A group of welding-cell builders supplies small metalworking firms with standard cells for thin sheet and tube: seat frames, exhaust parts, shelving. It needs a six-axis arc welding robot, delivered with its wire feeder and torch, and buys under a yearly framework order. The control cabinet, welding source and floor pedestal already exist.

The cells are cramped. Today's torch cables catch on fixtures and wear through, so the cable near the work must stay close to the arm in every attitude. The robot works two shifts at 0 to 45 °C, among spatter, grinding dust and fume. It must hold its position when power fails, and it must meet ISO 10218-1. Setters change consumables at the machine with hand tools. A small workshop hoist has to be able to lift the whole robot.

| Need | Target or limit |
|---|---|
| Volume | 2,000 a year |
| Load on the tool flange | 3 kg, centred up to 100 mm ahead of it |
| Reach, swivel axis to wrist tilt axis | at least 1,250 mm |
| Swivel; turn of the torch about its own axis | at least 300°; at least 360° |
| Speed of the three main axes; of the wrist axes | at least 180°/s; at least 360°/s |
| Return to a taught point, at the wire tip | within ±0.1 mm |
| Welding current | 350 A at 60 % duty, 1.2 mm wire |
| Mass with feeder and torch | at most 170 kg |
| Supply from the cabinet | 3 × 200 V, 1.5 kVA |
| Pedestal | four M16 studs on a 260 mm square; foot at most 350 mm wide |
| Tool flange | six M4 on a 56 mm circle, one 6 mm pin |
| Leads in the cell | gas G3/8; welding cable lug for M12 |
| Price without cabinet | at most €14,000 |

The designer's answer:

**What the brief asks of the arm**

The hard cases are holding the stretched arm level, swinging it quickly, and running into a stop at full speed. The duty of 350 A at 60 % heats like 350 × √0.6 = 271 A without a break.

**1. Lead the torch cable through the arm**

A cable hung beside the arm is the complaint in the brief. The cable therefore runs along the roll axis, through a tube of 40 mm bore, between the two prongs of a fork and out through a 42 mm bore in the tool spindle. The feeder rides behind the elbow, so the torch cable is only about 0.84 m long. A feeder on the floor would save 3.7 kg at the elbow, but would push soft wire through a far longer conduit.

**2. Put the wrist motors in the fork**

Motors behind the elbow would need shafts through the upper arm, where the cable now lies. Two 100 W motors of 0.72 kg sit in the fork's root instead, 339 and 275 mm ahead of the elbow. They add only 0.72 × 0.614 × 9.81 = 4 N m to the elbow's load.

**3. Link lengths**

The shoulder stands 150 mm ahead of the swivel axis. The lower arm is 570 mm long. The wrist lies 640 mm ahead of the elbow axis and 200 mm above it. Reach is 150 + 570 + √(640² + 200²) = 1,390 mm, so at 1,250 mm the elbow is still bent and can steer.

**4. Drives, axis by axis**

Estimated masses are 20 kg for the lower arm, 29 for the elbow with feeder, 11 for the upper arm, and 5 for the wrist with torch. I add the full 3 kg on top.

| Axis | Worst steady need | Rated / peak, N m | Speed | Gearing |
|---|---|---|---|---|
| S swivel | none; acceleration only | 280 / 860 | 220°/s | 450 W, 4 × 32.5 |
| L shoulder | 450 N m | 520 / 1,330 | 200°/s | 850 W, 121 |
| U elbow | 130 N m | 240 / 740 | 220°/s | 450 W, 105 |
| R roll | 13 N m | 28 / 84 | 410°/s | 200 W, 2.67 × 30 |
| B tilt | 13 N m | 18.5 / 29 | 410°/s | 100 W, 1.06 × 80 |
| T torch | small | 9 / 18 | 610°/s | 100 W, 31.8 |

- **L:** 20 kg at 0.27 m, 48 kg at 0.57 m and 13 kg m about the elbow make 46 kg m, or 450 N m. The reducer is rated at 784 N m. A spring balancer would relieve the motor, but the motor copes without it, and the price is better for leaving it out.
- **U:** the 13 kg m give 130 N m; the reducer is rated at 412 N m. It takes the same motor as S, which saves a purchased type.
- **S:** the stretched arm has about 55 kg m², so 860 N m reaches full speed in roughly 0.3 s with the motor's rotor included.
- **B and R:** here the torch counts within the 3 kg, which at 0.3 m make 8.8 N m; the wrist itself adds about 4.
- **Joint screws:** nine M10 on a 100 mm circle carry L's peak. Each takes 1,330 / (9 × 0.05) = 3.0 kN by friction, which needs about 20 kN of clamping at a friction of 0.15.

The reducers' own bearings carry S, L, U and R. Opposite B's reducer, a ball bearing on a trunnion supports the wrist.

**5. Iron below, aluminium above**

L has 70 N m in hand. Another 12 kg at the elbow would use it up, so every casting that moves is A356 aluminium. The base does not move and is cast iron, with a 300 mm foot. The 170 kg limit allows that.

**6. Let the swivel turn without wrapping its cables**

A hollow reducer leaves room for a fixed steel tube with a 54 mm bore. Three runs coil in the base below it before they rise through it; from clamp to clamp they measure 660 mm of motor harness, 840 mm of feeder line and 880 mm of welding lead. A solid reducer would be cheaper, but its cables would wrap round the outside over 340°.

**7. Stop the three main axes mechanically**

- S: a steel dog meets a sleeved pin 0.8° past ±170°. The pin is soft S355 and bends, which limits the blow.
- L and U: urethane buffers meet the head of an M16 screw. The stretched arm's estimated 230 J put up to 34 kN on L's stop. The 1.5 kg rotor of 31 mm radius, geared 121 times, adds ½ × 1.5 × 0.031² × 121² = 10.6 kg m², or 64 J at 200°/s, and raises this to at least 34 × √(294 / 230) = 38 kN. At 115 mm that is 4.4 kN m, which the S reducer's own bearing, the base and its four studs have to hold; the bearing's rating for a brief moment load is still to be confirmed. If it is lower, L's buffers must give further, and the longer overrun needs a new check of clearances. The M16 screw and its thread in the aluminium take the 38 kN sideways and have to be worked out too.
- Every axis motor has a spring-applied brake. R, B and T have no hard stops; the controller alone limits them.

**8. Carry the current and keep the outside dead**

The welding lead is 95 mm². The torch cable has six strands of 10 mm² and loses about 18 W at 271 A. In the torch the current runs through the body, sensor core, neck and tip parts; bushes, a lining and a sleeve insulate them. A shock sensor protects the torch, and keyed joints bring the tool point back after a neck change.

**Making, at 2,000 a year**

- *Sand-cast and milled:* the iron base and ten A356 castings, which are brought to T6 before machining. Cores form the cable rooms, and most pattern walls have draft. Pressure-die tools for pieces this large and deep would weigh heavily on the price at this volume.
- *Turned, 42CrMo4, with hobbed and hardened teeth:* gears, transfer shaft and spindle; the T input shaft is of the same steel, without teeth.
- *Turned, C45:* cable tube, roll hub, roll tube and trunnion.
- *Laser-cut sheet:* base cover, panel, brackets and plates; only the feeder bracket is bent.
- *Turned or milled:* pulleys, stop parts and torch parts in aluminium, steel, brass, copper and insulating plastics; the torch neck is a bent tube.
- *Bought:* motors, reducers, bevel gears, belts, bearings, seals, feeder, shock sensor, sockets and buffers.

**Assembly and service**

1. Build the S reducer into the head, set the cable tube in the base, lower the head over it and screw the reducer down from below.
2. Fit stop pin, dog, S motor, L reducer and L motor, then the lower arm.
3. Complete the elbow on the bench and bolt it on; add the R motor, roll hub and fork.
4. Build the wrist between the prongs, picking shims for the spindle's end play and the bevel mesh.
5. Lay the motor harness, then fit wrist motors and belts; sliding the motor plates sets the tension.
6. Fit feeder, torch cable and torch, then the feeder line and welding lead, and close the covers.

Belts are reached under two screwed covers. S, L, U and R have grease ports. Tip and nozzle unscrew from the front.

**Check against the brief**

| Target | Verdict |
|---|---|
| 3 kg load | met: every axis holds it within its rated torque |
| Reach | met: 1,390 mm |
| Swivel; torch turn | met: 340°; 400° |
| Speeds | met: slowest main axis 200°/s, slowest wrist axis 410°/s |
| ±0.1 mm | missed when a point is approached from changing sides: play in T, S and the S reducer can add up to 0.09 + 0.06 + 0.20 = ±0.35 mm with the wire tip 1,390 mm from the swivel axis, and more further out; approached from one side, to be tested, and tight |
| 350 A at 60 % | to be tested for temperature |
| Mass | met: 136 kg planned; with the link masses of the drive sums it is about 150 kg, which still passes |
| 1.5 kVA | not shown: of the 2,150 W of motors installed, L alone gives 450 × 3.49 = 1,570 W to lift the stretched arm at 200°/s; the mean over real cycles must be worked out and tested, and the cabinet's short-time limit asked |
| Pedestal | met: 260 mm square, foot 309 mm across at its widest |
| Tool flange, leads | met: six M4 on 56 mm and a 6 mm pin; G3/8 and an M12 stud |
| Cable close to the arm | led inside the arm; its bulge at full tilt and its wear are to be tested |
| Holding without power; lifting | to be tested: brakes on all six axes, and three M10 threads for eyebolts |
| ISO 10218-1, two shifts, 0 to 45 °C, dust and spatter | ISO 10218-1 missed as drawn: the swivel stop cannot hold the stretched arm at full speed; all the rest, and the new stop, to be tested; the life of reducers, bearings and coiled leads is still to be worked out |
| Price | not costed: bought parts, castings and assembly have to be priced against the €14,000; the shared S and U motor, the missing balancer and sand casting serve it |

Weak spots, all still open:

- The T spur gears have 0.10 mm of backlash at 43 mm radius. The wire tip stands about 80 mm off the axis, so it can shift ±0.09 mm when T reverses. S's spur gears add 0.24 / 80 / 32.5 × 1,390 = 0.13 mm, or ±0.06 mm, at full reach. The S reducer's own play, up to 1′ as is usual for its kind, adds another 0.40 mm, or ±0.20 mm, which no better spur gear removes. The manual would therefore have setters approach each taught point from the same side, as is done when a robot's repeatability is measured. The buyer has yet to be asked whether that will do; if not, S needs a reducer with less play and T closer gears.
- With R and T both at their ends the torch cable twists 350° in 0.84 m, which is a lot for its length. It needs a life test; if it fails, R's range must be cut, for which the brief sets no figure, or the cable lengthened; T can give up only 20° each way.
- The S pin bends at about 19 kN. The dog's pocket in the aluminium rim is therefore 9 mm deep: on about 9 × 15 mm of flank that is 141 MPa, below the 165 MPa or so at which A356 yields in T6, where a pocket of 4 mm would bear over 300 MPa and be dented. But the pin hardens as it bends: at S355's tensile strength of 470 MPa it presses with 19 × 470 / 355 = 25 kN, or 186 MPa, and dents the pocket. The dog also tilts under the blow, which loads the pocket's edge more, so the pocket needs a longer flank or a steel lining, and must be inspected after an overrun test. The stretched arm's 55 kg m², about 9 from the S motor's geared rotor (½ × 1.1 × 0.031² × 130²) and about 7 from the centre gear (½ × 1.8 × (0.08² + 0.034²) × 32.5²) bring 71 × 3.84² / 2 = 523 J, for which the pin would have to give 28 mm. A pin that holds the dog through its whole travel has to be worked out and tested.
- At U's folded end the buffer stands only 0.5° past the range, and the hood then clears the lower arm by an estimated 3 mm. The gap must be worked out with the buffer squeezed and the castings at their tolerance, and the hood's lip cut back if they touch.
- The fork's near tip may hold a shrinkage void, so the first casting is to be sectioned, and the mould's risers changed if it does. Some milled edges need deburring by hand.

**Swivel stop pin not yet redrawn**

The model that follows still has the pin that gives too little. That pin, the dog's pocket, L's stop screw and the open bearing rating hold up its release.

design.py (build123d, millimetres) builds the pieces and their assembly, and ends with product, the parts list, where each made piece names the folder of its shop programs. Its other words: bodies: what moves as one, the first standing still; joins: how the copies of a body hold; joints: a tree, each at 0 in the pose drawn; couples: gears, screws, belts and cables; order: each copy with the way it comes from, and how far; show: about six seconds of the product at work; stands: false if it is held, hung or bolted down; mounted: what a wall, door or bench holds; yearly: how many are made in a year; spec: the ratings, loads, sizes and flows of such a product; drives: what moves each axis; tools: tool points with their payload; harnesses: wires and cables with their ends, holds and runs, cut to length. Part 1 of 5:

FILE: design.py
import functools
import math
from bisect import bisect
from itertools import accumulate
from typing import NamedTuple

from build123d import *


# Axes: S swivel, L shoulder, U elbow, R roll, B bend, T flange
L_X, L_Z = 150, 450
L_TO_U, U_TO_R, R_TO_B, B_TO_T, B_TO_FLANGE = 570, 200, 640, 30, 200
LEAN, RISE, DROOP = 39.5, 25, 44

WAYS = {"+X": (1, 0, 0), "-X": (-1, 0, 0), "+Y": (0, 1, 0), "-Y": (0, -1, 0), "+Z": (0, 0, 1), "-Z": (0, 0, -1)}
PITCH = {3: 0.5, 4: 0.7, 5: 0.8, 6: 1, 8: 1.25, 10: 1.5, 12: 1.75, 16: 2}
CLEAR = {3: 3.4, 4: 4.5, 5: 5.5, 6: 6.6, 8: 9, 10: 11}
HEAD = {3: (5.5, 2.5), 4: (7, 3), 5: (8.5, 4), 6: (10, 5), 8: (13, 6), 10: (16, 8), 16: (24, 14)}  # ISO 4762: head, socket
LEAD = 0.5  # lead-in chamfer of seats and spigots
EDGE_BREAK = 0.3  # cut edges that lie open to the hand are broken by this much, and drawn sharp
SLIP = 0.04  # a spigot is this much under its seat
FLATS_PLAY = 0.25  # a milled pocket is this much over the milled flats that it takes
K5 = 0.01  # a journal is this much over its ring (k5), a small one half of it
H7 = 0.01  # a bearing seat is this much over its ring, which slides in by hand: no fit is pressed through the balls
BOND = 0.02  # the large thin rings have this play, and retaining compound keeps them from creeping in the aluminium
SLOT_PLAY, SLOT_TRAVEL = 0.02, 2  # a dowel's slot is this much wider and longer than the dowel
HOME_PIN = 4


class Seat(NamedTuple):
    """A machined round recess, open toward way; at is the middle of its floor. A fitting one has a lead-in at the height mouth."""
    way: str
    at: tuple
    d: float
    high: float
    mouth: float = 0


class Spigot(NamedTuple):
    """A machined round pilot that stands toward way; at is the middle of the face round it, which is that wide."""
    way: str
    at: tuple
    d: float
    high: float
    wide: float


class Flat(NamedTuple):
    """A machined rectangular face, open toward way; at is its middle, about which it may be turned."""
    way: str
    at: tuple
    long: float
    wide: float
    high: float
    corner: float = 0
    turn: float = 0


class Slot(NamedTuple):
    """A milled slot for a dowel of that diameter, open toward way; at is the middle of its floor. Its flanks fit, and its length takes up what the dowel's place strays."""
    way: str
    at: tuple
    d: float
    high: float
    turn: float


class Holes(NamedTuple):
    """Like holes with their mouths at the given points; the way of slanted ones is a vector. kind: drill, tap or ream."""
    way: str
    at: list
    d: float
    deep: float
    kind: str = "drill"
    through: bool = False


def facing(way, at=(0, 0, 0)):
    """The plane through a point that looks along way."""
    return Plane(at, (0, 1, 0) if way[1] == "X" else (1, 0, 0), WAYS[way]) if way in WAYS else Plane(at, z_dir=way)


def spaced(count, first=0):
    return [first + 360 * k / count for k in range(count)]


def ring(way, at, circle, angles):
    """Points on a bolt circle."""
    return [tuple(facing(way, at).from_local_coords(Vector(circle / 2, 0).rotate(Axis.Z, a))) for a in angles]


def grease_port(way, at, deep):
    return Holes(way, [at], 10, deep, "tap", True)


def home(way, at, deep, through=False):
    """One of the two holes that a setting pin or bridge joins when an axis stands at its zero."""
    return Holes(way, [at], HOME_PIN, deep, "ream", through)


def oblong(u0, u1, v0, v1, radius=0):
    return [(u, v, radius) if radius else (u, v) for u, v in ((u0, v0), (u1, v0), (u1, v1), (u0, v1))]


def at_x(x, points):
    return [(x, p[1], p[2]) for p in points]


def at_y(y, points):
    return [(p[0], y, p[2]) for p in points]


def at_z(z, points):
    return [(p[0], p[1], z) for p in points]


def toward_bulge(far):
    """The y and z in the elbow housing that lie this far from the R axis, on the line to its motor."""
    return 0.8 * far, U_TO_R - 0.6 * far


class Lug(NamedTuple):
    """A stop lug behind a hub; at the axis's zero its stop screw stands at that radius and angle, and at low and high it meets a buffer."""
    hub: tuple
    radius: float
    angle: float
    low: float
    high: float


class Motor(NamedTuple):
    frame: float
    flange: float
    circle: float
    screw: int
    pilot: float
    pilot_long: float
    shaft: float
    shaft_long: float
    stator: float
    brake: float
    encoder: float
    encoder_d: float


class Reducer(NamedTuple):
    """Lengths count from the flange's seat toward the output."""
    flange_d: float
    flange: float
    circle: float
    screw: int
    body_d: float
    back: float
    front: float
    output_d: float
    output: float
    output_circle: float
    output_screw: int
    thread: float


# Bought drives, by their catalogue sizes
MOTOR_850 = Motor(130, 12, 145, 8, 110, 6, 19, 50, 76, 32, 38, 84)
MOTOR_450 = MOTOR_850._replace(stator=56)
MOTOR_200 = Motor(60, 6, 70, 5, 50, 3, 14, 30, 54, 40, 20, 52)
MOTOR_100 = Motor(60, 6, 70, 4, 50, 3, 8, 25, 30, 26, 20, 52)
SMALL_MOTORS = MOTOR_200, MOTOR_100
PLUG_THREAD, PLUG_TAIL = 7, (0, 9, -30)  # the small motors' M12 power socket; where the cable leaves an angled plug
L_GEAR = Reducer(189, 20, 174, 8, 156, 24, 40, 134, 46, 100, 10, 20)
U_GEAR = Reducer(159, 18, 147, 6, 132, 20, 34, 112, 40, 86, 8, 20)
R_GEAR = Reducer(142, -12, 131, 5, 118, 0, 30, 96, 38, 84, 5, 12)  # a flange below zero lies behind its seat
B_GEAR = Reducer(80, -6, 72, 3, 64, 0, 9, 54, 14, 24, 4, 9)
MOTOR_BOLTS, CASE_BOLTS, EIGHT, SIX = spaced(4, 45), spaced(12, 15), spaced(8, 22.5), spaced(6)
CARRIER_BOLTS = [a + b for a in spaced(3, 270) for b in (-30, 0, 30)]
INPUT_HUB, INPUT_SEAL, KEY = 36, 52, 6
CARRIER_DOWEL, DOWEL_DEEP = [90], 12  # the spigot centres each carrier, and a dowel as thick as the screws clocks it in a radial slot

# Base and S axis
FOOT, FOOT_HIGH, FOOT_HOLES, DRUM_R, DRUM_HIGH = 300, 20, 260, 153, 160
BOX_END, BOX_HALF, BOX_LOW, BOX_HIGH, IRON_WALL = -246, 100, 10, 130, 8
DECK_LOW, DECK, S_CASE, S_CASE_TOP, HEAD_DECK, S_MOTOR_Z = 100, 120, 165, 185, 240, 245
S_FLANGE_D, S_BODY_D, S_CARRIER_D, S_CASE_CIRCLE, S_CARRIER_CIRCLE = 222, 182, 176, 208, 150
S_MODULE, S_PINION_TEETH, S_GEAR_TEETH, S_GEAR_Z, S_GEAR_CIRCLE = 2, 20, 80, 196, 106
S_MOTOR_Y = S_MODULE * (S_PINION_TEETH + S_GEAR_TEETH) / 2
TUBE_D, TUBE_BORE = 65, 54
ANCHORS = [(x * FOOT_HOLES / 2, y * FOOT_HOLES / 2, FOOT_HIGH - 1.5) for y in (-1, 1) for x in (1, -1)]  # the arm's moment needs all four
S_CARRIER_SCREWS = ring("+Z", (0, 0, DECK_LOW), S_CARRIER_CIRCLE, EIGHT)
S_CASE_SCREWS = ring("+Z", (0, 0, S_CASE), S_CASE_CIRCLE, EIGHT)
PANEL_Z, PANEL_THICK = (BOX_LOW + BOX_HIGH) / 2, 3
PANEL_SCREWS = [(BOX_END, y, PANEL_Z + z) for y in (-88, 0, 88) for z in (-51, 51)]
POWER_SOCKET, ENCODER_SOCKET, FEEDER_SOCKET, GAS_PORT, WELD_TERMINAL, SOCKET_BACK = (-60, 0), (-16, -26), (22, -26), (60, -26), (62, 16), 12  # seen from inside
POWER_CUT_OUT, POWER_FLANGE = (35, 82), 5  # bulkhead housing of size 16B: flange 43 x 113, M4 at 32 x 103
POWER_SCREWS = [(POWER_SOCKET[0] + x, y) for x in (-16, 16) for y in (-51.5, 51.5)]
TERMINAL_NECK, TERMINAL_FLANGE, TERMINAL_COLLAR, TERMINAL_FACE, TERMINAL_STUD = 26, 5, 30, 15, 36  # the welder's cable lug goes on its M12 stud, under the washer
TERMINAL_HOLES = Holes("+Z", [(x, y, 0) for x in (-15, 15) for y in (-15, 15)], CLEAR[4], TERMINAL_FLANGE, through=True)
TERMINAL_SCREWS = [(WELD_TERMINAL[0] + x, WELD_TERMINAL[1] + y) for x, y, _ in TERMINAL_HOLES.at]
BASE_CLIPS, BASE_CLIP_TURNS = [(-90, 38, 74), (-48, 106, 74), (-70, 72, 74)], (30, 24, 28)  # the cables coil round the S axis from here
EARTH, EARTH_LUG = (-92, -57, 74), 1
S_STOP, STOP_PIN_D, STOP_PIN_DEEP, STOP_COLLAR = (-165, 0, BOX_HIGH - 1), 20, 30, 3  # a soft pin, which bends in an overrun and so limits the blow
STOP_PIN = [(STOP_PIN_D - SLIP, 1 - STOP_PIN_DEEP, 0), (26, 0, STOP_COLLAR), (STOP_PIN_D, STOP_COLLAR, DRUM_HIGH - S_STOP[2])], None
PIN_KEEPER = S_STOP[0] - 19.5, 0, S_STOP[2] + STOP_COLLAR  # the pin slips in, and a screw and washer outside the head's rim hold its collar down
S_HOME = -150, 55
TRAY_D, TRAY_THICK, TRAY_Z = 286, 3, 8  # the cover under the base, on which the coils glide
TRAY_SCREWS = ring("+Z", (0, 0, TRAY_Z), 276, MOTOR_BOLTS)
BASE_EYES, BOX_SCREW = [(-214, y, BOX_HIGH + 3) for y in (-84, 84)], (-208, -31, BOX_HIGH + 1)  # threads for M10 eyebolts; the outer earth screw
TROUGH = DECK - 6
DECK_TOOLING = Holes("+Z", ring("+Z", (0, 0, TROUGH), 236, MOTOR_BOLTS), 7, 14, through=True)  # they hold the casting on the mill, and are plugged
TROUGH_DRAINS = [Holes(tuple(Vector(x, y).normalized()), [(x, y, z)], 8, 18) for x, y, z in ring("+Z", (0, 0, TROUGH + 3.5), 2 * DRUM_R - 3, (65, 115))]  # outward through the drum
WEEP_HOLE, WEEP_WAY = (-122, 0), Flat("-Z", (-148, 0, 3), 24, 12, 3, 5)  # what gets into the cable room leaves through the cover and under the foot
GALLERY, CRANK_BORES = (96, 136), ring("+Z", (0, 0, S_CASE_TOP - 1), 114, spaced(3, 30))  # grease rises through the S reducer by these
BASE_PORT = Holes("+Y", [(0, DRUM_R - 1.7, DECK - 12)], 10, 14, "tap")  # S in, below the reducer
GREASE_WAYS = [Holes("+Y", BASE_PORT.at, 8.5, 85), Holes("+Z", [(0, GALLERY[1] / 2 - 4, DECK)], 8, 13)]
PANEL_FACE = Flat("-X", (BOX_END, 0, PANEL_Z), 2 * BOX_HALF + 4, BOX_HIGH - BOX_LOW + 4, 8)
BASE_CUTS = [
    Flat("-Z", (0, 0, 0), 400, 380, 6),
    Seat("-Z", (0, 0, TRAY_Z), TRAY_D + 1, TRAY_Z),
    WEEP_WAY,
    Holes("-Z", TRAY_SCREWS, 4, 9, "tap", True),
    Seat("-Z", (0, 0, DECK_LOW), 172, 6),
    *[Seat("-Z", at, 28, 5) for at in (*BASE_CLIPS, EARTH)],
    Holes("-Z", at_z(0, ANCHORS), 18, FOOT_HIGH, through=True),
    Holes("-Z", [(132, 102, 0), (-102, -132, 0)], 16, FOOT_HIGH, "ream", True),
    Holes("-Z", [(100, 132, 0)], 12, FOOT_HIGH, "ream", True),
    Holes("-Z", [*BASE_CLIPS, EARTH], 8, 12, "tap"),
    Seat("+Z", (0, 0, DECK + 3), 204, 6),
    Seat("+Z", (0, 0, DECK), S_CARRIER_D, 3, 3),
    Seat("+Z", (0, 0, DECK - 4), 80, 4, 4),
    *[Seat("+Z", at, 32, 4) for at in ANCHORS],
    Holes("+Z", at_z(DECK, S_CARRIER_SCREWS), CLEAR[10], DECK - DECK_LOW, through=True),
    DECK_TOOLING,
    *[Seat("+Z", at, 28, 4) for at in (*BASE_EYES, BOX_SCREW, PIN_KEEPER, S_STOP)],
    Holes("+Z", [PIN_KEEPER], 6, 11, "tap"),
    Holes("+Z", [S_STOP], STOP_PIN_D, STOP_PIN_DEEP, "ream"),
    Holes("+Z", BASE_EYES, 10, 18, "tap"),
    Holes("+Z", [BOX_SCREW], 8, 11, "tap", True),
    home("+Z", (*S_HOME, BOX_HIGH), 12),
    PANEL_FACE,
    Holes("-X", PANEL_SCREWS, 5, 11, "tap"),
    Holes("-X", [(BOX_END, y, PANEL_Z + z) for y, z in POWER_SCREWS], 6, 3),  # room for the tips of the socket's screws
    *GREASE_WAYS,
    BASE_PORT,
    *TROUGH_DRAINS,
]

# Turning head and L axis
RIM_R, RIM_LOW, RIM_HIGH, RING_R, RING_Y = 170, 163, 188, 123, -85
L_SEAT_Y, L_MOTOR_Y, WEB_Y = -56, -6, -62
WEB = [(-124, 200), (-122, 286, 30), (-76, 316, 60), (20, 446), (150, 450), (150, 300), (100, 200)]
WEB_WINDOW = [(-84, 244, 8), (-18, 244, 8), (-18, 314, 8), (-56, 314, 10), (-84, 284, 10)]
BRIDGE = [(WEB_Y, 314), (16, 314, 8), (16, 236), (30, 236), (30, 334, 3), (WEB_Y, 334)]  # carries the cable clamps over the S tube
SKIRT = [  # height, then the corners from the near side round the front
    (196, [(66, -122), (112, -84), (138, -24), (126, 62), (72, 104)]),
    (240, [(66, -108), (138, -84), (172, -26), (156, 60), (72, 98)]),
    (295, [(66, -88), (182, -82), (224, -30), (190, 56), (72, 86)]),
    (350, [(66, -80), (214, -80), (246, -40), (210, 40), (72, 62)]),
]
THROAT = [(350, [(90, -79), (212, -79), (242, -41), (222, -8), (90, -8)]), (412, [(90, -79), (254, -79), (278, -48), (254, -10), (90, -10)])]
SCOOP = [(146, 286, 14), (196, 286, 14), (196, 334, 14), (146, 328, 14)]
COVER_Y, COVER_BOSS_Y, COVER_WALL = -157, -149, 4
SIDE_COVER = [(-88, 192, 8), (44, 192, 8), (62, 250, 20), (58, 290, 14), (14, 338, 20), (-40, 338, 20), (-88, 284, 20)]
COVER_BROW = [(-60, 170), (COVER_Y, 170), (COVER_Y, 268, 30), (COVER_Y + 14, 350), (-60, 350)]
COVER_SCREWS = [(-58, COVER_BOSS_Y, 204), (28, COVER_BOSS_Y, 204), (40, COVER_BOSS_Y, 258)]
BRACKET_SCREWS = [(-14, WEB_Y, 376), (-32, WEB_Y, 350)]
DOG_SCREW, DOG_WIDE = (161, 0, RIM_LOW + 9), 28  # the dog is let into the rim, so that its flanks take the blow
STOP_SCREW, STOP_THREAD, STOP_WASHER, STOP_BOSS = 16, 31, (17, 28, 2.5), 34  # the head of one such screw stops L, another U
L_STOP_R, L_STOP_ANGLE, L_HOME = 115, -100, (-4, 111)
L_STOP = ring("-Y", (L_X, RING_Y, L_Z), 2 * L_STOP_R, [L_STOP_ANGLE])
HEAD_EYE = L_X, -50, L_Z + RING_R - 4  # thread for the third eyebolt
HEAD_CLAMP, BRIDGE_CLIPS = (-6, -118, 280), [(-46, y, 332) for y in (20, -8, -34)]
HEAD_PORTS = [grease_port("+Z", (-74, -12, HEAD_DECK), 26), grease_port("+Y", (L_X, L_MOTOR_Y, L_Z - 72), 26)]  # S out, L out
HEAD_TOOLING = Holes("+Z", ring("+Z", (0, 0, HEAD_DECK), 246, (132, 198, 244)), 7, 13, through=True)  # they hold the casting on the mill, and are plugged
THROAT_HOLE = Holes(tuple(Vector(7, -5.5, -4.5).normalized()), [(265, -59, 399.5)], 6, 9)
HEAD_CUTS = [
    Seat("-Z", (0, 0, S_CASE), S_FLANGE_D + 6, 5),
    Flat("-Z", (DOG_SCREW[0] + 7, 0, DOG_SCREW[2]), 32.4, DOG_WIDE + FLATS_PLAY, 11, 3),
    Flat("-Z", (S_STOP[0] - 6, 0, RIM_HIGH + 2), 40, 30, RIM_HIGH + 2 - RIM_LOW, 10),  # with S at zero the stop pin lifts out through this notch, a bent one turned to lean outward
    Seat("-Z", (0, 0, S_CASE_TOP + 1), S_BODY_D, 21, 21),
    Seat("-Z", (0, 0, 215), 170, 29),
    Seat("-Z", (0, 0, 225.5), 95 + BOND, 10.5, 10.5),  # deeper than the bearing, since the reducer locates the gear
    Seat("-Z", (0, 0, 227), 88, 2),
    Seat("-Z", (0, 0, 235), 80, 8, 8),
    Seat("-Z", (0, 0, 249), 68, 14),
    Holes("-Z", S_CASE_SCREWS, 8, 18, "tap"),
    Holes("-Z", [DOG_SCREW], 10, 15.5, "tap", True),
    Holes("-Z", ring("+Z", (0, 0, RIM_LOW), 310, (-65, -52)), 3, RIM_HIGH - RIM_LOW + 1, through=True),
    home("-Z", (*S_HOME, RIM_LOW), RIM_HIGH - RIM_LOW, True),
    Flat("+Z", (0, S_MOTOR_Y + 2, S_MOTOR_Z), 138, 142, 5, 12),
    Seat("+Z", (0, S_MOTOR_Y, S_MOTOR_Z - 7), MOTOR_450.pilot, 7, 7),
    Seat("+Z", (0, S_MOTOR_Y, 191), 50, 47),
    Flat("+Z", (4, -124, HEAD_CLAMP[2]), 60, 48, 5, 10),
    *[Seat("+Z", at, 18, 5) for at in BRIDGE_CLIPS],
    Holes("+Z", ring("+Z", (0, S_MOTOR_Y, S_MOTOR_Z), MOTOR_450.circle, MOTOR_BOLTS), 8, 16, "tap"),
    Holes("+Z", [HEAD_CLAMP], 8, 11, "tap"),
    Holes("+Z", BRIDGE_CLIPS, 8, 11, "tap"),
    Seat("+Z", HEAD_EYE, 26, 6),
    Holes("+Z", [HEAD_EYE], 10, 18, "tap"),
    Seat("-Y", (L_X, RING_Y, L_Z), 2 * RING_R + 4, 5),
    Seat("-Y", (L_X, L_SEAT_Y, L_Z), L_GEAR.flange_d + 3, 29),
    Seat("-Y", (L_X, L_SEAT_Y + 25, L_Z), L_GEAR.body_d, 25, 25),
    *[Seat("-Y", at, 26, 5) for at in COVER_SCREWS],
    Holes("-Y", ring("-Y", (L_X, L_SEAT_Y, L_Z), L_GEAR.circle, CASE_BOLTS), 8, 18, "tap"),
    Holes("-Y", ring("-Y", (L_X, RING_Y, L_Z), 220, (-60, -30, 0, 30, 210)), 8, 12, "tap"),
    Seat("-Y", L_STOP[0], STOP_BOSS + 4, 5),
    Holes("-Y", L_STOP, STOP_SCREW, STOP_THREAD, "tap"),
    home("-Y", (L_X + L_HOME[0], RING_Y, L_Z + L_HOME[1]), 12),
    Holes("-Y", [(-23, RING_Y + 2, 361), (24, RING_Y + 2, 347), (139, RING_Y + 2, 587)], 5, 8),
    Holes("-Y", COVER_SCREWS, 6, 13, "tap"),
    Seat("+Y", (L_X, L_MOTOR_Y, L_Z), 190, 5),
    Seat("+Y", (L_X, L_MOTOR_Y - 7, L_Z), MOTOR_850.pilot, 7, 7),
    Seat("+Y", (L_X, L_MOTOR_Y - 20, L_Z), INPUT_SEAL, 13, 13),
    Seat("+Y", (L_X, L_MOTOR_Y - 26, L_Z), 44, 6),
    Holes("+Y", ring("+Y", (L_X, L_MOTOR_Y, L_Z), MOTOR_850.circle, MOTOR_BOLTS), 8, 15, "tap"),
    Flat("+Y", (-40, WEB_Y, 368), 90, 66, 5, 10),
    Holes("+Y", BRACKET_SCREWS, 6, 12, "tap"),
    THROAT_HOLE,
    *HEAD_PORTS,
    HEAD_TOOLING,
]

# Lower arm: origin on L, z toward U. Rows: z, inner and outer distance from the robot's middle, rear and front x, fullness, parting
ARM_ROWS = [(-95, 96, 158, -95, 95, 4, 0), (1, 96, 180, -95, 95, 4, 0), (60, 95, 193, -81, 81, 4, 0), (120, 97, 197, -61, 61, 4, 0), (180, 101, 197, -56, 56, 4, 0),
            (370, 101, 197, -55, 55, 4, 0), (430, 95, 192, -57, 57, 4, 0), (500, 75, 164, -68, 68, 4, 0), (569, 70, 138, -72, 72, 4, 0), (642, 70, 116, -72, 72, 4, 0)]
ARM_ROOM = [(40, 46, 141, 176), (120, 50, 126, 189), (190, 48, 109, 190), (370, 47, 109, 190), (430, 46, 108, 183), (485, 40, 109, 158)]  # z, half width, inner, outer
LOWER_MOUTH = [(-40, 124, 10), (4, 125, 12), (48, 66, 30), (63, 20, 60), (64, -120), (-64, -120), (-63, 40, 60)]
UPPER_MOUTH = [(-38, 403, 10), (4, 402, 10), (32, 452, 30), (54, 540, 60), (55, 680), (-55, 680), (-54, 530, 60)]
HUB_LIP = [(68, 130), (72, 146, 3), (86, 146, 6), (96, 130)]  # it closes the lower mouth round the hub
L_HUB_Y, L_FLOOR_Y, L_HUB_R, U_HUB_Y, U_FLOOR_Y, U_HUB_R = -88, -135, 100, -64, -104, 80
U_SEAT_Y, U_MOTOR_Y = -36, 10
U_STOP_R, U_STOP_ANGLE, U_HOME = 95, 45, (-26, -84)
L_RANGE, U_RANGE, OVERRUN = (-90, 155), (-85, 150), 2  # a buffer at each end of a lug on the hub's back meets the stop screw this far past the range
FOLD_OVERRUN = 0.5  # and this far where U folds the hood toward the lower arm
BUFFER_LONG, BUFFER_WIDE, BUFFER_THICK, BUFFER_EDGE, BUFFER_FOOT, LUG_RIM = 40, 25, 18, 5, 8, 15  # it gives 15 mm under the 230 J of the stretched arm at full speed
STOP_LUGS = [Lug((0, L_HUB_Y, 0), L_STOP_R, L_STOP_ANGLE, L_RANGE[0] - OVERRUN, L_RANGE[1] + OVERRUN),
             Lug((0, U_HUB_Y, L_TO_U), U_STOP_R, U_STOP_ANGLE, U_RANGE[0] - FOLD_OVERRUN, U_RANGE[1] + OVERRUN)]


def buffer_seat(lug, side):
    """The plane of the foot of a lug's buffer, at the high (1) or low (-1) end of the range. The buffer lies along the screw's path, and z points to the screw."""
    nose = BUFFER_LONG / 8
    turn = lug.angle + (lug.high if side > 0 else lug.low) + side * math.degrees(math.asin((HEAD[STOP_SCREW][0] / 2 + nose) / lug.radius))
    out, back = Vector(1, 0, 0).rotate(Axis.Y, -turn), Vector(0, 0, side).rotate(Axis.Y, -turn)
    return Plane(Vector(lug.hub) + out * (lug.radius - 1.5) + back * (BUFFER_LONG - nose) - (0, BUFFER_THICK / 2, 0), out, -back)


def buffer_pocket(seat, long=70, wide=40):
    """It is open outward, so that the buffer can bulge, and toward the screw."""
    middle = seat.from_local_coords(((wide - BUFFER_WIDE - 1) / 2, 0, long / 2)) - (0, BUFFER_THICK / 2, 0)
    return Flat("+Y", tuple(middle), long, wide, BUFFER_THICK, BUFFER_EDGE, math.degrees(math.atan2(-seat.z_dir.Z, seat.z_dir.X)))


BUFFER_SEATS = [buffer_seat(lug, side) for lug in STOP_LUGS for side in (1, -1)]
PAD_Y, PADS, PAD_SCREWS, SADDLE_SCREWS = -199, (150, 346), (-33, 33), (-18, 18)
ARM_CLAMP = (0, -122, 484)
L_OUTPUT_SCREWS = ring("-Y", (0, L_FLOOR_Y, 0), L_GEAR.output_circle, CARRIER_BOLTS)
U_OUTPUT_SCREWS = ring("-Y", (0, U_FLOOR_Y, L_TO_U), U_GEAR.output_circle, CARRIER_BOLTS)
ARM_DRAINS = Holes("-Y", [(-19, -134, 94), (19, -134, 94), (-30, -114, 424), (-4, -114, 424)], 7, 52, through=True)  # they also hold the casting on the mill
DRAIN_SINKS = Holes("+Y", at_y(L_HUB_Y + 3.6, ARM_DRAINS.at[:2]), 20, 9)  # for the heads of the fixture's screws
ARM_PORTS = [grease_port("-Y", (30, L_FLOOR_Y, -10), 31), grease_port("-Y", (24, U_FLOOR_Y, L_TO_U - 10), 26)]  # L in, U in
ARM_CUTS = [
    Seat("+Y", (0, L_HUB_Y, 0), 2 * (L_STOP_R + LUG_RIM) + 8, 6),
    Seat("+Y", (0, L_SEAT_Y - L_GEAR.front - 1.5, 0), L_GEAR.body_d + 4, 9.5),
    Seat("+Y", (0, L_SEAT_Y - L_GEAR.output, 0), L_GEAR.output_d, 4.5, 4.5),
    Seat("+Y", (0, L_SEAT_Y - L_GEAR.output - 2, 0), 76, 2),  # leads the grease to the carrier's bore
    Seat("+Y", (0, U_HUB_Y, L_TO_U), 2 * (U_STOP_R + LUG_RIM) + 8, 6),
    Seat("+Y", (0, U_SEAT_Y - U_GEAR.front - 1.5, L_TO_U), U_GEAR.body_d + 4, 7.5),
    Seat("+Y", (0, U_SEAT_Y - U_GEAR.output, L_TO_U), U_GEAR.output_d, 4.5, 4.5),
    Seat("+Y", (0, U_SEAT_Y - U_GEAR.output - 2, L_TO_U), 64, 2),
    *[buffer_pocket(seat) for seat in BUFFER_SEATS],
    *[Holes(tuple(seat.z_dir), [tuple(seat.origin)], 4, 11, "tap") for seat in BUFFER_SEATS],
    Holes("+Y", at_y(L_SEAT_Y - L_GEAR.output, L_OUTPUT_SCREWS), CLEAR[10], 36, through=True),
    Holes("+Y", at_y(U_SEAT_Y - U_GEAR.output, U_OUTPUT_SCREWS), CLEAR[8], 31, through=True),
    *[Slot("+Y", at, g.output_screw, DOWEL_DEEP + 1, *CARRIER_DOWEL) for g, y, z in ((L_GEAR, L_SEAT_Y, 0), (U_GEAR, U_SEAT_Y, L_TO_U))
      for at in ring("-Y", (0, y - g.output - DOWEL_DEEP - 1, z), g.output_circle, CARRIER_DOWEL)],
    home("+Y", (L_HOME[0], L_HUB_Y, L_HOME[1]), 44, True),
    home("+Y", (U_HOME[0], U_HUB_Y, L_TO_U + U_HOME[1]), 44, True),
    ARM_DRAINS,
    DRAIN_SINKS,
    Seat("-Y", (0, L_FLOOR_Y, 0), 122, 62),
    Seat("-Y", (0, U_FLOOR_Y, L_TO_U), 104, 55),
    Flat("-Y", (0, ARM_CLAMP[1], 478), 54, 46, 5, 10),
    *[Flat("-Y", (0, PAD_Y, z), 150, 70, 5) for z in PADS],
    Holes("-Y", [(x, PAD_Y, z) for z in PADS for x in PAD_SCREWS], 6, 18, "tap", True),
    Holes("-Y", [ARM_CLAMP], 8, 12, "tap"),
    Holes("-Y", ring("-Y", (0, -101, 0), 193, (-65, -5, 13, 25)), 3, 7),
    *ARM_PORTS,
]

# Elbow housing: origin on U, x along the upper arm
ROLL_R, ROLL_BACK, ROLL_SEAT, ROLL_FRONT, GEAR_COVER = 98, 72, 122, 181, 10
R_MODULE, R_PINION_TEETH, R_GEAR_TEETH, R_GEAR_X, R_GEAR_CIRCLE = 1.25, 36, 96, 80, 66
R_CENTRES = R_MODULE * (R_PINION_TEETH + R_GEAR_TEETH) / 2
R_MOTOR_Y, R_MOTOR_Z = toward_bulge(R_CENTRES)
BULGE_Y, BULGE_Z, BULGE_R = 88, U_TO_R - 66, 57
BULGE_WINDOW_R, BULGE_WINDOW_D = 75, 28  # it joins the R reducer's recess to the bulge's grease room
ELBOW_R, ELBOW_Y, TAIL_Y, HOOD_Y = 94, -61, -52, -175
HOOD = [(60, 242, 8), (76, 242, 4), (76, 258, 8), (147, 258, 16), (151, 100, 16), (132, 55, 12), (62, 122, 12)]  # the lip ends clear of the lower arm through the U buffer's stroke
HOOD_STEP = [(140, 108), (149, 100), (148, 72, 6), (131, 46, 6), (118, 60)]
STEP_END = [(-78, 46), (-110, 65, 20), (-124, 66, 3), (-124, 110), (-130, 110), (-130, 46)]  # its lip slopes up to the hood's, clear of the lower arm
HOOD_ROOM = [(40, 248), (138, 248, 8), (141, 102, 8), (116, 42), (40, 42)]
NECK = [(-10, 80), (50, 100), (76, 100), (76, 122), (149, 122), (149, 62), (158, 56), (158, 4, 8), (122, -14, 20), (76, -56), (0, 0)]
GEAR_COVER_SCREWS = ring("+X", (ROLL_BACK, 0, U_TO_R), 172, (6, 60, 115, 170, 225, 280)) + [(ROLL_BACK, BULGE_Y + 46, BULGE_Z - 35)]
COVER_DOWEL_ANGLES = 88, 252  # two dowels, in a hole and in a slot that points at it, hold the centres of the R gears
GEAR_COVER_DOWELS = ring("+X", (ROLL_BACK, 0, U_TO_R), 172, COVER_DOWEL_ANGLES)
R_SEAL = 120
U_STOP = ring("-Y", (0, ELBOW_Y, 0), 2 * U_STOP_R, [U_STOP_ANGLE])
TAIL_SCREWS = [(x, TAIL_Y, 48) for x in (-134, -107)]
HOOD_CLAMP, ELBOW_CLIPS = (126, -132, 150), [(ROLL_BACK - GEAR_COVER, y, z) for y, z in ((-82, 192), (-74, 162))]
ELBOW_PORTS = [Holes("-X", [(-90, -13, 0)], 10, 28, "tap"), grease_port("+Y", (98, 91, U_TO_R + 15), 23), grease_port("+X", (175, BULGE_Y + 16, BULGE_Z), 12)]  # U out, R in, R out
ELBOW_TOOLING = Holes("+X", [(157, 28, 24), (157, 58, 46)], 7, 23, through=True)  # they hold the casting on the mill, and are plugged
HOOD_HOLE = Holes("+X", [(145.8, -130, 236)], 7, 8, through=True)  # plugged
ELBOW_CUTS = [
    Seat("-Y", (0, ELBOW_Y, 0), 2 * ELBOW_R + 4, 5),
    Seat("-Y", (0, U_SEAT_Y, 0), U_GEAR.flange_d + 3, 25),
    Seat("-Y", (0, U_SEAT_Y + 21, 0), U_GEAR.body_d, 21, 21),
    Flat("-Y", (-126, TAIL_Y, 54), 74, 52, 5, 10),
    Holes("-Y", ring("-Y", (0, U_SEAT_Y, 0), U_GEAR.circle, CASE_BOLTS), 6, 14, "tap"),
    Holes("-Y", TAIL_SCREWS, 6, 14, "tap"),
    Seat("-Y", U_STOP[0], STOP_BOSS + 4, 5),
    Holes("-Y", U_STOP, STOP_SCREW, STOP_THREAD, "tap"),
    home("-Y", (U_HOME[0], ELBOW_Y, U_HOME[1]), 10),
    Flat("+Y", (0, U_MOTOR_Y, 0), 140, 140, 5, 16),
    Seat("+Y", (0, U_MOTOR_Y - 7, 0), MOTOR_450.pilot, 7, 7),
    Seat("+Y", (0, U_MOTOR_Y - 20, 0), INPUT_SEAL, 13, 13),
    Seat("+Y", (0, U_MOTOR_Y - 26, 0), 44, 6),
    Holes("+Y", ring("+Y", (0, U_MOTOR_Y, 0), MOTOR_450.circle, MOTOR_BOLTS), 8, 15, "tap"),
    Seat("-X", (ROLL_BACK, 0, U_TO_R), 2 * ROLL_R + 4, 14),
    Seat("-X", (ROLL_BACK, BULGE_Y + 6, BULGE_Z), 128, 4),
    Seat("-X", (ROLL_SEAT, 0, U_TO_R), R_GEAR.flange_d + 4, 50),
    Seat("-X", (ROLL_FRONT - 8, 0, U_TO_R), R_GEAR.body_d, 51, 51),
    Seat("-X", (ROLL_BACK + 20, BULGE_Y, BULGE_Z), 98, 20),
    Seat("-X", (ROLL_SEAT, *toward_bulge(BULGE_WINDOW_R)), BULGE_WINDOW_D, 30),
    Seat("-X", HOOD_CLAMP, 36, 5),
    Holes("-X", ring("-X", (ROLL_SEAT, 0, U_TO_R), R_GEAR.circle, EIGHT), 5, 10, "tap"),
    Holes("-X", GEAR_COVER_SCREWS, 5, 12, "tap"),
    Holes("-X", GEAR_COVER_DOWELS, 6, 9, "ream"),
    Holes("-X", [HOOD_CLAMP], 8, 12, "tap"),
    Seat("+X", (ROLL_FRONT, 0, U_TO_R), 146, 4),
    Seat("+X", (ROLL_FRONT - 9, 0, U_TO_R), R_SEAL, 9, 9),
    home("+Z", (ROLL_FRONT - 6, 0, U_TO_R + 71), 6),
    *[Seat(port.way, port.at[0], 18, 8) for port in ELBOW_PORTS],
    *ELBOW_PORTS,
    ELBOW_TOOLING,
    HOOD_HOLE,
]
ROLL_TUBE_D, ROLL_TUBE_BORE = 46, 40
COVER_DOWEL_HOLE = Holes("+X", GEAR_COVER_DOWELS[:1], 6, 12, "ream", True)
GEAR_COVER_CUTS = [
    Flat("+X", (ROLL_BACK, 25, 185), 320, 290, 4),
    Seat("+X", (ROLL_BACK - 7, 0, U_TO_R), 60, 7, 7),
    Seat("+X", (ROLL_BACK - 12, 0, U_TO_R), 50, 5),
    Seat("+X", (ROLL_BACK - 12, R_MOTOR_Y, R_MOTOR_Z), MOTOR_200.pilot, 12, 12),
    Holes("+X", GEAR_COVER_SCREWS, CLEAR[5], 12, through=True),
    COVER_DOWEL_HOLE,
    Slot("+X", at_x(ROLL_BACK - 12, GEAR_COVER_DOWELS)[1], COVER_DOWEL_HOLE.d, 12, sum(COVER_DOWEL_ANGLES) / 2 - 90),
    Holes("+X", ring("+X", (ROLL_BACK, R_MOTOR_Y, R_MOTOR_Z), MOTOR_200.circle, MOTOR_BOLTS), 5, 12, "tap", True),
    Holes("+X", at_x(ROLL_BACK, ELBOW_CLIPS), 8, 12, "tap", True),
    Flat("-X", (ROLL_BACK - GEAR_COVER, 25, 185), 320, 290, 4),
]

# Fork: origin on R above U, x toward B
ROOT_X, ROOT_R, ROOT_PILOT, ROOT_CIRCLE, GAP_Y, NEAR_Y, FAR_Y, TIP_GAP_Y = 184, 68, 100, 66, 42, -67.5, 82, 63
PRONG = [(206, -4, 30), (410, -4, 500), (692, 66, 50), (692, -44, 50), (400, -95, 500), (206, -103, 30)]
SPINE = [(198, -62, 62, -30, 44, 2.8, -14), (240, -66, 68, -30, 48, 2.8, -14), (300, -66, 70, -30, 46, 2.8, -14),
         (380, -66, 70, -30, 39, 2.8, -14), (450, -66, 70, -30, 34, 2.8, -14), (548, -66, 70, -30, 29, 2.8, -14)]
PRONG_SCREWS = [(296, -9.5), (400, -7), (494, 11), (592, 35.5), (684, 16), (602, -54), (502, -71.5), (410, -87), (306, -93.5), (211.5, -52)]
FAR_SCREWS = [PRONG_SCREWS[0], (376, -8.8), *PRONG_SCREWS[3:]]  # none where the T belt runs close under the rim
LID_SCREWS = {-1: PRONG_SCREWS, 1: FAR_SCREWS}
LID_HIGH, LID_WALL, LID_SEAT, LID_RIM = 17, 4, 6, 1.5
WRIST_MOTOR_Z, B_MOTOR_X, T_MOTOR_X, B_SEAT_Y, T_MOTOR_Y, TRUNNION_Y = -57, 339, 275, -52, 67, 64.5
PLATE_THICK, PLATE_SLOTS = 4, [(x, z) for x in (-38, 38) for z in (-25, 25)]
TRUNNION_CIRCLE, EYE_ANGLE, EYE_REACH, EYE_RISE, CLIP_TAB = 42, 247.5, 14, 14, 1.5
ROOT_SCREWS = ring("+X", (ROOT_X + 14, 0, 0), ROOT_CIRCLE, EIGHT)
B_PLATE_SCREWS = [(B_MOTOR_X + x, B_SEAT_Y, WRIST_MOTOR_Z + z) for x, z in PLATE_SLOTS]
T_PLATE_SCREWS = [(T_MOTOR_X + x, T_MOTOR_Y, WRIST_MOTOR_Z + z) for x, z in PLATE_SLOTS]
HATCH_AT, HATCH_THICK, HATCH_HOLES = (B_MOTOR_X - 78, B_SEAT_Y, WRIST_MOTOR_Z), 3, [(0, -25), (0, 25)]  # shuts the belt room off from the motor box
HATCH_SCREWS = [(HATCH_AT[0] + x, B_SEAT_Y, WRIST_MOTOR_Z + z) for x, z in HATCH_HOLES]
DRIVER_WAY, BOX_FRONT = (-22, 22, -40, -26), 388  # a plugged window lets the driver reach the lower root screws
ROLL_DOWEL, B_HOME = [22.5], (63, 8)
FORK_TOOLING = [Holes(way, [(x, y, z) for x, z in ((404, -24), (404, -70), (470, -12), (470, -58))], 7, 6, through=True) for way, y in (("-Y", -47), ("+Y", 47))]  # they hold the casting on its fixture
FORK_CUTS = [
    Flat("-Y", (450, NEAR_Y, -20), 560, 240, 4),
    Flat("-Y", (B_MOTOR_X - 27, B_SEAT_Y, WRIST_MOTOR_Z), 148, 65, 16, 5),
    Seat("-Y", (R_TO_B, B_SEAT_Y, 0), B_GEAR.flange_d + 2, 16),
    Seat("-Y", (R_TO_B, -GAP_Y + 1, 0), B_GEAR.body_d, 11, 11),
    Holes("-Y", ring("-Y", (R_TO_B, B_SEAT_Y, 0), B_GEAR.circle, EIGHT), 3, 10, "tap", True),
    Holes("-Y", B_PLATE_SCREWS, 4, 10, "tap"),
    Holes("-Y", HATCH_SCREWS, 4, 7, "tap", True),
    Holes("-Y", [(x, NEAR_Y, z) for x, z in PRONG_SCREWS], 4, 8, "tap"),
    home("-Y", (R_TO_B + B_HOME[1], -58, -B_HOME[0]), 16, True),
    Holes("-Y", [(657, -60, -56)], 3, 18, through=True),
    Flat("+Y", (450, FAR_Y, -20), 560, 240, 4),
    Flat("+Y", (T_MOTOR_X - 4.8, T_MOTOR_Y, WRIST_MOTOR_Z), 103.6, 65, 15, 5),
    Seat("+Y", (R_TO_B, TIP_GAP_Y - 2, 0), 65 + BOND, 10.5, 10.5),  # the bearing finds its own depth in it, and the reducer's seat is bored through it
    Holes("+Y", T_PLATE_SCREWS, 4, 10, "tap"),
    Holes("+Y", [(x, FAR_Y, z) for x, z in FAR_SCREWS], 4, 8, "tap"),
    *FORK_TOOLING,
    Seat("-X", (ROOT_X, 0, 0), 2 * ROOT_R + 6, 4),
    Seat("-X", (ROOT_X + 2, 0, 0), ROOT_PILOT, 2, 2),
    Seat("-X", (ROOT_X + 15, 0, 0), 44, 13),
    Holes("-X", at_x(ROOT_X + 2, ROOT_SCREWS), CLEAR[5], 12, through=True),
    Holes("-X", ring("+X", (ROOT_X + 2, 0, 0), R_GEAR.output_circle, ROLL_DOWEL), 5, 8, "ream"),
    home("+Z", (ROOT_X + 6, 0, ROOT_R), 6),
]

# Wrist: origin on B, x along the torch
BARREL_R, BARREL_BACK, BARREL_FRONT, CAP_THICK, LEG_Y, HUB_Y, SHAFT_Y = 50, 108, 180, 15, -40, 61.5, 40
T_MODULE, T_PINION_TEETH, T_GEAR_TEETH, BEVEL_TEETH = 0.8, 17, 108, (16, 32)
BELT_PITCH, BELT_WIDE, MOTOR_PULLEY, B_PULLEY, T_PULLEY, B_BELT_Y, T_BELT_Y = 5, 9, 16, 17, 40, -72, 87  # HTD 5M
FRONT_BEARING, CIRCLIP, CAP_PILOT, CAP_SPIGOT = 149, 154, 91, 3
SHIM = 0.2  # shims are picked at assembly: one takes up the spindle's end play, two set the bevel gears' mesh
FLANGE_CIRCLE, FLANGE_BORE = 56, 42  # tool flange: six M4 and a pin of 6
CAP_SCREWS = ring("+X", (BARREL_FRONT, 0, B_TO_T), 106, (45, 135, 225)) + [(BARREL_FRONT, SHAFT_Y + 12, -12)]
WRIST_SCREWS = ring("+Y", (0, -28, 0), B_GEAR.output_circle, SIX)
WRIST_DOWEL, WRIST_DOWEL_DEEP = (20, LEG_Y + 2, 0), 6.5  # pressed home on the bench, it passes between the prongs with the housing
WRIST_CUTS = [
    Flat("+X", (BARREL_FRONT, 5, 28), 190, 180, 4),
    Seat("+X", (166, 0, B_TO_T), CAP_PILOT, 14, 14),
    Seat("+X", (126, 0, B_TO_T), 68, 40),
    Seat("+X", (118, 0, B_TO_T), 65 + BOND, 8, 8),
    Seat("+X", (BARREL_BACK - 1, 0, B_TO_T), 59, 11),
    Seat("+X", (FRONT_BEARING, SHAFT_Y, 0), 26 + H7, 31, 31),
    Seat("+X", (FRONT_BEARING - 1, SHAFT_Y, 0), 23.6, 1),  # the shoulder bears on the outer ring alone
    Holes("+X", [(FRONT_BEARING, SHAFT_Y, 0)], 19.5, 127, through=True),
    Holes("+X", CAP_SCREWS, 4, 10, "tap"),
    Seat("-X", (23, SHAFT_Y, 0), 22 + H7, 58, 6),
    Seat("-X", (17, SHAFT_Y, 0), 28, 52, 49),
    Seat("+Y", (0, HUB_Y, 0), 64, 4),
    Seat("+Y", (0, -28, 0), 34, HUB_Y + 28, HUB_Y + 28),
    Holes("+Y", ring("+Y", (0, HUB_Y, 0), TRUNNION_CIRCLE, MOTOR_BOLTS), 4, 9, "tap"),
    Seat("-Y", (0, LEG_Y, 0), 84, 4),
    Seat("-Y", (0, LEG_Y + 2, 0), B_GEAR.output_d, 2, 2),
    Holes("-Y", at_y(LEG_Y + 2, WRIST_SCREWS), CLEAR[4], 10, through=True),
    Holes("-Y", [WRIST_DOWEL], 4, WRIST_DOWEL_DEEP, "ream"),
    home("-Y", (B_HOME[0], LEG_Y + 1, B_HOME[1]), 8),
    Holes("-Y", [(53, LEG_Y + 1, 15), (61, LEG_Y + 1, 24)], CLEAR[3], 6),
]
CAP_CUTS = [
    Flat("-X", (BARREL_FRONT - CAP_SPIGOT, 5, 28), 190, 180, 4),
    Spigot("-X", (BARREL_FRONT, 0, B_TO_T), CAP_PILOT - 0.01, CAP_SPIGOT, 156),
    Seat("-X", (BARREL_FRONT + 12 + SHIM, 0, B_TO_T), 85 + BOND, 15.2, 15.2),
    Seat("-X", (BARREL_FRONT + CAP_THICK + 1, 0, B_TO_T), 78, 4),
    Holes("-X", CAP_SCREWS, CLEAR[4], CAP_THICK, through=True),
    *[Seat("+X", at, 9, 8) for at in at_x(BARREL_FRONT + 8, CAP_SCREWS)],
    home("-Z", (BARREL_FRONT + 9, 0, B_TO_T - BARREL_R), 3),
]

# Turned pieces: rows of (diameter, from, to) outside and inside, and the chamfer; teeth as (module, count, from, to)
KEYWAY, INPUT_END = 12.3, 76
THINNING = {S_MODULE: 0.12, R_MODULE: 0.075, T_MODULE: 0.05}  # of each tooth; the backlash takes up what hardening and the bearing seats put the teeth out by
CORD, GLAND = 2, 1.5  # an O-ring, squeezed by a quarter, seals each guide tube and keeps it from turning
CABLE_TUBE = [(80 - SLIP, DECK - 4, DECK - GLAND), (74.4, DECK - GLAND, DECK - 0.2), (TUBE_D, DECK - 0.2, HEAD_DECK + 4)], [(TUBE_BORE, DECK - 4, HEAD_DECK + 4)]
CABLE_TUBE_CONE = [(TUBE_D / 2 - 2, HEAD_DECK + 4), (TUBE_D / 2 + 0.2, HEAD_DECK - 2)]  # lead-in for the seal's lip, DIN 3760
S_PINION_HOB, S_CENTRE_HOB = (S_MODULE, S_PINION_TEETH, 0, 16), (S_MODULE, S_GEAR_TEETH, 0, 14)
S_PINION = [(S_MODULE * (S_PINION_TEETH + 2), 0, 16), (32, 16, 30)], [(MOTOR_450.shaft, 0, 30)], 0.3
S_PINION_SCREW = Holes("-X", [(-16, 0, 23)], 5, 7, "tap", True)
S_CENTRE_GEAR = [(S_MODULE * (S_GEAR_TEETH + 2), 0, 14), (80, 14, 19), (75 + K5, 19, 29)], [(90, 0, 3), (68, 3, 29)], 0.3
S_CENTRE_SCREWS = ring("+Z", (0, 0, 7), S_GEAR_CIRCLE, SIX)
S_CENTRE_CUTS = [*[Seat("+Z", at, 11, 7) for at in S_CENTRE_SCREWS], Holes("+Z", S_CENTRE_SCREWS, CLEAR[6], 7, through=True)]
R_PINION_HOB, R_WHEEL_HOB = (R_MODULE, R_PINION_TEETH, 0, 8), (R_MODULE, R_GEAR_TEETH, 0, 8)
R_PINION = [(26, -10, 0), (R_MODULE * (R_PINION_TEETH + 2), 0, 8)], [(MOTOR_200.shaft, -10, 8)], 0.3  # it comes out with its motor, through the pilot bore
R_PINION_SCREW = Holes("+X", [(13, 0, -5)], 4, 7, "tap", True)
R_WHEEL = [(R_MODULE * (R_GEAR_TEETH + 2), 0, 8)], [(56, 0, 8)], 0.3
R_WHEEL_CUTS = [Holes("+Z", ring("+Z", (0, 0, 8), R_GEAR_CIRCLE, SIX), CLEAR[4], 8, through=True)]
HUB_D, HUB_BACK, HUB_RECESS, HUB_FRONT = ROOT_PILOT - 0.15, ROLL_SEAT + R_GEAR.output, ROOT_X - 3, ROOT_X + 2

ROLL_HUB = [(HUB_D, HUB_BACK - 2, HUB_FRONT)], [(R_GEAR.output_d, HUB_BACK - 2, HUB_BACK), (ROLL_TUBE_D, HUB_BACK, HUB_RECESS), (54, HUB_RECESS, HUB_FRONT)]
HUB_SCREWS = ring("+Z", (0, 0, HUB_BACK + 15), R_GEAR.output_circle, spaced(8))
ROLL_HUB_CUTS = [*[Seat("+Z", at, 10, 11) for at in HUB_SCREWS], Holes("+Z", HUB_SCREWS, CLEAR[5], 15, through=True), Holes("+Z", ring("+Z", (0, 0, HUB_FRONT), ROOT_CIRCLE, EIGHT), 5, 11, "tap"),
                 Holes("+Z", ring("+Z", (0, 0, HUB_FRONT), R_GEAR.output_circle, ROLL_DOWEL), 5, HUB_FRONT - HUB_BACK, "ream", True)]
ROLL_TUBE = [(ROLL_TUBE_D - 0.06, 60, HUB_BACK), (ROLL_TUBE_D + 0.04, HUB_BACK, HUB_RECESS + 0.2), (48.4, HUB_RECESS + 0.2, HUB_RECESS + GLAND),
             (53.8, HUB_RECESS + GLAND, HUB_FRONT)], [(ROLL_TUBE_BORE, 60, HUB_FRONT)]
ROLL_TUBE_CONE = [(ROLL_TUBE_D / 2 - 1.8, 60), (ROLL_TUBE_D / 2 + 0.2, 65.5)]  # lead-in for the seal's lip, DIN 3760
INPUT_BORE, INPUT_D, INPUT_WIDE = INPUT_BEARING = 10, 26, 8  # 6000
INPUT_COLLAR, INPUT_SPACER, PULLEY_SPACER = 60, 7, 1
INPUT_BEARINGS = INPUT_COLLAR, INPUT_COLLAR + INPUT_WIDE + INPUT_SPACER  # the second stands in the trunnion's nose, close under the belt
TRUNNION_NOSE = INPUT_BEARINGS[1] + INPUT_WIDE
TRUNNION = ([(34 - SLIP, 55, HUB_Y), (50 + K5, HUB_Y, TRUNNION_Y + 7), (54, TRUNNION_Y + 7, 74), (32, 74, TRUNNION_NOSE)],
            [(INPUT_D + H7, 55, INPUT_COLLAR + INPUT_WIDE), (23, INPUT_COLLAR + INPUT_WIDE, INPUT_BEARINGS[1]), (INPUT_D + H7, INPUT_BEARINGS[1], TRUNNION_NOSE)], 0.3)
PULLEY_KEY, PULLEY_KEY_LONG, KEY_FLOOR, PULLEY_KEYWAY = 3, 6, 3.2, 6.4  # DIN 6885, for a shaft of 10
PULLEY_FACE, SHAFT_END, END_WASHER = 3.5, 3.2, (4.3, 15, 1.2)  # from the belt's middle: the shaft stops short, so that its end screw clamps the driven pulley
TRUNNION_CUTS = [Holes("+Z", ring("+Z", (0, 0, 74), TRUNNION_CIRCLE, MOTOR_BOLTS), CLEAR[4], 74 - HUB_Y, through=True)]
INPUT_SHAFT = [(4.98, 49.5, 59), (12.5, 59, INPUT_COLLAR), (INPUT_BORE + K5 / 2, INPUT_COLLAR, TRUNNION_NOSE), (INPUT_BORE - 0.02, TRUNNION_NOSE, T_BELT_Y + SHAFT_END)], None, 0.3
KEYSEAT = Flat("+X", (KEY_FLOOR, 0, T_BELT_Y + 2), PULLEY_KEY, PULLEY_KEY_LONG + 4, 2, 1.25)  # it runs out at the shaft's end
INPUT_SHAFT_CUTS = [Flat("+X", (2, 0, 52), 20, 14, 1), KEYSEAT]
INPUT_THREAD, B_INPUT_THREAD = (Holes(way, [(0, 0, z)], 4, 9, "tap") for way, z in (("+Z", T_BELT_Y + SHAFT_END), ("-Z", B_BELT_Y - B_SEAT_Y - SHAFT_END)))
TRANSFER_HOB, SPINDLE_HOB = (T_MODULE, T_PINION_TEETH, 167.5, 176.5), (T_MODULE, T_GEAR_TEETH, 168, 176)
BEVEL_FACE, BEVEL_SEAT, BEVEL_THINNING, BEVEL_SCREW = 4.2, 6, 0.02, Holes("+X", [(5, 0, 16.5)], 3, 3.2, "tap", True)
TRANSFER_SHAFT = [(7.98, BEVEL_SEAT + 0.3, 17), (10 + K5 / 2, 17, 23), (13, 23, 27), (18.5, 27, FRONT_BEARING), (17 + K5, FRONT_BEARING, CIRCLIP),
                  (16.2, CIRCLIP, CIRCLIP + 1.1), (16.95, CIRCLIP + 1.1, 157), (10.5, 157, TRANSFER_HOB[2]), (T_MODULE * (T_PINION_TEETH + 2), *TRANSFER_HOB[2:])], None, 0.3
TRANSFER_FLAT, TRANSFER_THREAD = Flat("+X", (3.5, 0, 9), 20, 16, 1), Holes("-Z", [(0, 0, BEVEL_SEAT + 0.3)], 4, 10, "tap")
SPINDLE = [(50 + K5, 118, 125), (54, 125, SPINDLE_HOB[2]), (T_MODULE * (T_GEAR_TEETH + 2), *SPINDLE_HOB[2:]), (70, SPINDLE_HOB[3], 182), (65 + K5, 182, 193),
           (64 - SLIP, 193, B_TO_FLANGE)], [(FLANGE_BORE, 118, B_TO_FLANGE)], 0.3
FLANGE_SCREWS, FLANGE_PIN = ring("+Z", (0, 0, 0), FLANGE_CIRCLE, SIX), ring("+Z", (0, 0, 0), FLANGE_CIRCLE, [90])
SPINDLE_CUTS = [Holes("+Z", at_z(B_TO_FLANGE, FLANGE_SCREWS), 4, 10, "tap"), Holes("+Z", at_z(B_TO_FLANGE, FLANGE_PIN), 6, 6, "ream")]
PULLEY_HUB, B_SHOULDER, GROOVE_WIDE, GROOVE_DEEP = 18, -11.5, 3.2, 2.2

# Plates and brackets
DOG, DOG_HIGH = oblong(-9, 12, -DOG_WIDE / 2, DOG_WIDE / 2, 3), 23
DOG_HOLE = Holes("+Z", [(0, 0, DOG_HIGH)], CLEAR[10], DOG_HIGH, through=True)
GAS_THREAD = 16.662, 1.337  # G3/8
PANEL_THREADS = Holes("+Z", at_z(PANEL_THICK, POWER_SCREWS + TERMINAL_SCREWS), 4, PANEL_THICK, "tap", True)
BOARD, BOARD_THICK, BOARD_RISE = (-38, 42, -6, 40), 1.6, 8
BOARD_POSTS = [(x, y) for x in (BOARD[0] + 4, BOARD[1] - 4) for y in (BOARD[2] + 4, BOARD[3] - 4)]
CELL_AT = -25, 29
CELL_PEGS = [(CELL_AT[0] + x, CELL_AT[1] + y) for x, y in ((2.75, 6), (49.23, -6))]  # Keystone 2460 holder
MOTOR_PLATE_HOLES = Holes("+Z", ring("+Z", (0, 0, PLATE_THICK), MOTOR_100.circle, MOTOR_BOLTS), 4, PLATE_THICK, "tap", True)
BRACKET_THICK, BUSH_D, BUSH_FLANGE = 6, 8.2, 2
SADDLE_AT, SADDLE_FOOT, SADDLE_RISE = 15, 4.5, 11.5
SADDLE_PLATE_HOLES = Holes("+Z", [(x, SADDLE_AT, BRACKET_THICK) for x in SADDLE_SCREWS], 5, BRACKET_THICK, "tap", True)
LEAD_BRACKET = [(-2, 388, 4), (-52, 388, 8), (-126, 356, 8), (-184, 292, 4), (-160, 288, 4), (-116, 330, 4), (-100, 318, 4), (-78, 338, 4), (-22, 338, 4), (-2, 366, 4)]
LEAD_CLIP, LEAD_SLOPE, LEAD_REACH, LEAD_RISE = (-124, 344), -42, 20, 5
LEAD_BRACKET_HOLE = Holes("+Z", [(*LEAD_CLIP, BRACKET_THICK)], 5, BRACKET_THICK, "tap", True)
SHELF_X, SHELF_Y, SHELF_LOW, SHELF_Z, SHELF_BEND, INSULATOR_THICK = (-146, -42), 8, 36, 108, 10, 6
SHELF_NOTCH = [(-91, SHELF_LOW), (-91, 66), (SHELF_X[1], 84), (SHELF_X[1], SHELF_LOW)]
FEEDER_SCREWS = [(x, y) for x in (-122, -56) for y in (-25, -5)]
FEEDER_PLUG, FEEDER_GAS, FEEDER_TERMINAL, FEEDER_SENSOR = (-35, -64, 160), (-35, -64, 188), (-35, -30, 150), (-10, -22, 206)
FEEDER_Z, FEED_MOTOR, FEED_MOTOR_Z, FEEDER_OUTLET = SHELF_Z + INSULATOR_THICK, (-62, -56), 198, (-10, 0, U_TO_R)

# Cables and hoses, across
WELD_LEAD, MAIN_WIRES, ARM_WIRES, GAS_SLEEVE, ELBOW_WIRES, WRIST_WIRES, CLAMP_RISE, LONG_RISE = 15, 22, 18, 14, 17, 12, 22, 46
COUPLING_LONG, COUPLING_GAS, WIRE_WAY = 24, 5.5, 2  # the gas goes beside the wire, this far from the axis
COUPLING_FLOOR, COUPLING_MOUTH, NUT_GAP = 10, 3, 0.5  # a coupling's floor seats on its spigot, with the nut clear of the shoulder
FERRULE_D, BOOT_GRIP = 23, 1.8  # the rubber boots of coupling and terminal are stretched this much on their seats
SPIGOT_NECK, WIRE_SEAL, WIRE_GLAND = 17, (4, 1), 0.75  # one O-ring in the nut's plain mouth and one in its floor, round the wire's way, hold the gas in

# Torch: lengths from the tool flange
NECK_START, NECK_D, NECK_WALL, NECK_SLEEVE, NECK_STRAIGHTS, NECK_BEND, NECK_ANGLE, NECK_THREAD = 106, 15, 3, 18, (56, 28), 110, 31, 15
NECK_END = Pos(0, -NECK_BEND, NECK_STRAIGHTS[0]) * Rot(NECK_ANGLE, 0, 0) * Pos(0, NECK_BEND, NECK_STRAIGHTS[1])
NECK_KEY, NECK_SEAL, SMALL_CORD = Flat("+X", (6, 0, 2), 24, 12, 2), 118, 1.5  # in the sensor's socket a flat sets the way of the bend, and an O-ring seals the gas
SOCKET_D = 14  # of the sensor's two sockets, for the torch body and the neck
NECK_SHANK = [(SOCKET_D - SLIP, 0, 44), (NECK_D, 44, NECK_STRAIGHTS[0])], None  # turned to size after bending
INSULATOR_D, INSULATOR_SEAT, BODY_FLATS = 76, 2.5, 32
# Only the body, the sensor's core and the neck are live: two bushes insulate the body from the stem, and a lining the core from the sensor's housing and the clamp
BODY_BACK, BODY_COLLAR, BODY_SEAL, BODY_END, STEM_END, STEM_BORE, BUSH_COLLAR = -4, 18, 86.5, 96, 78, 18, 3
STEM_BACK, STEM_COLLAR, BODY_CLIP = BODY_COLLAR + BUSH_COLLAR, 25, STEM_END + BUSH_COLLAR
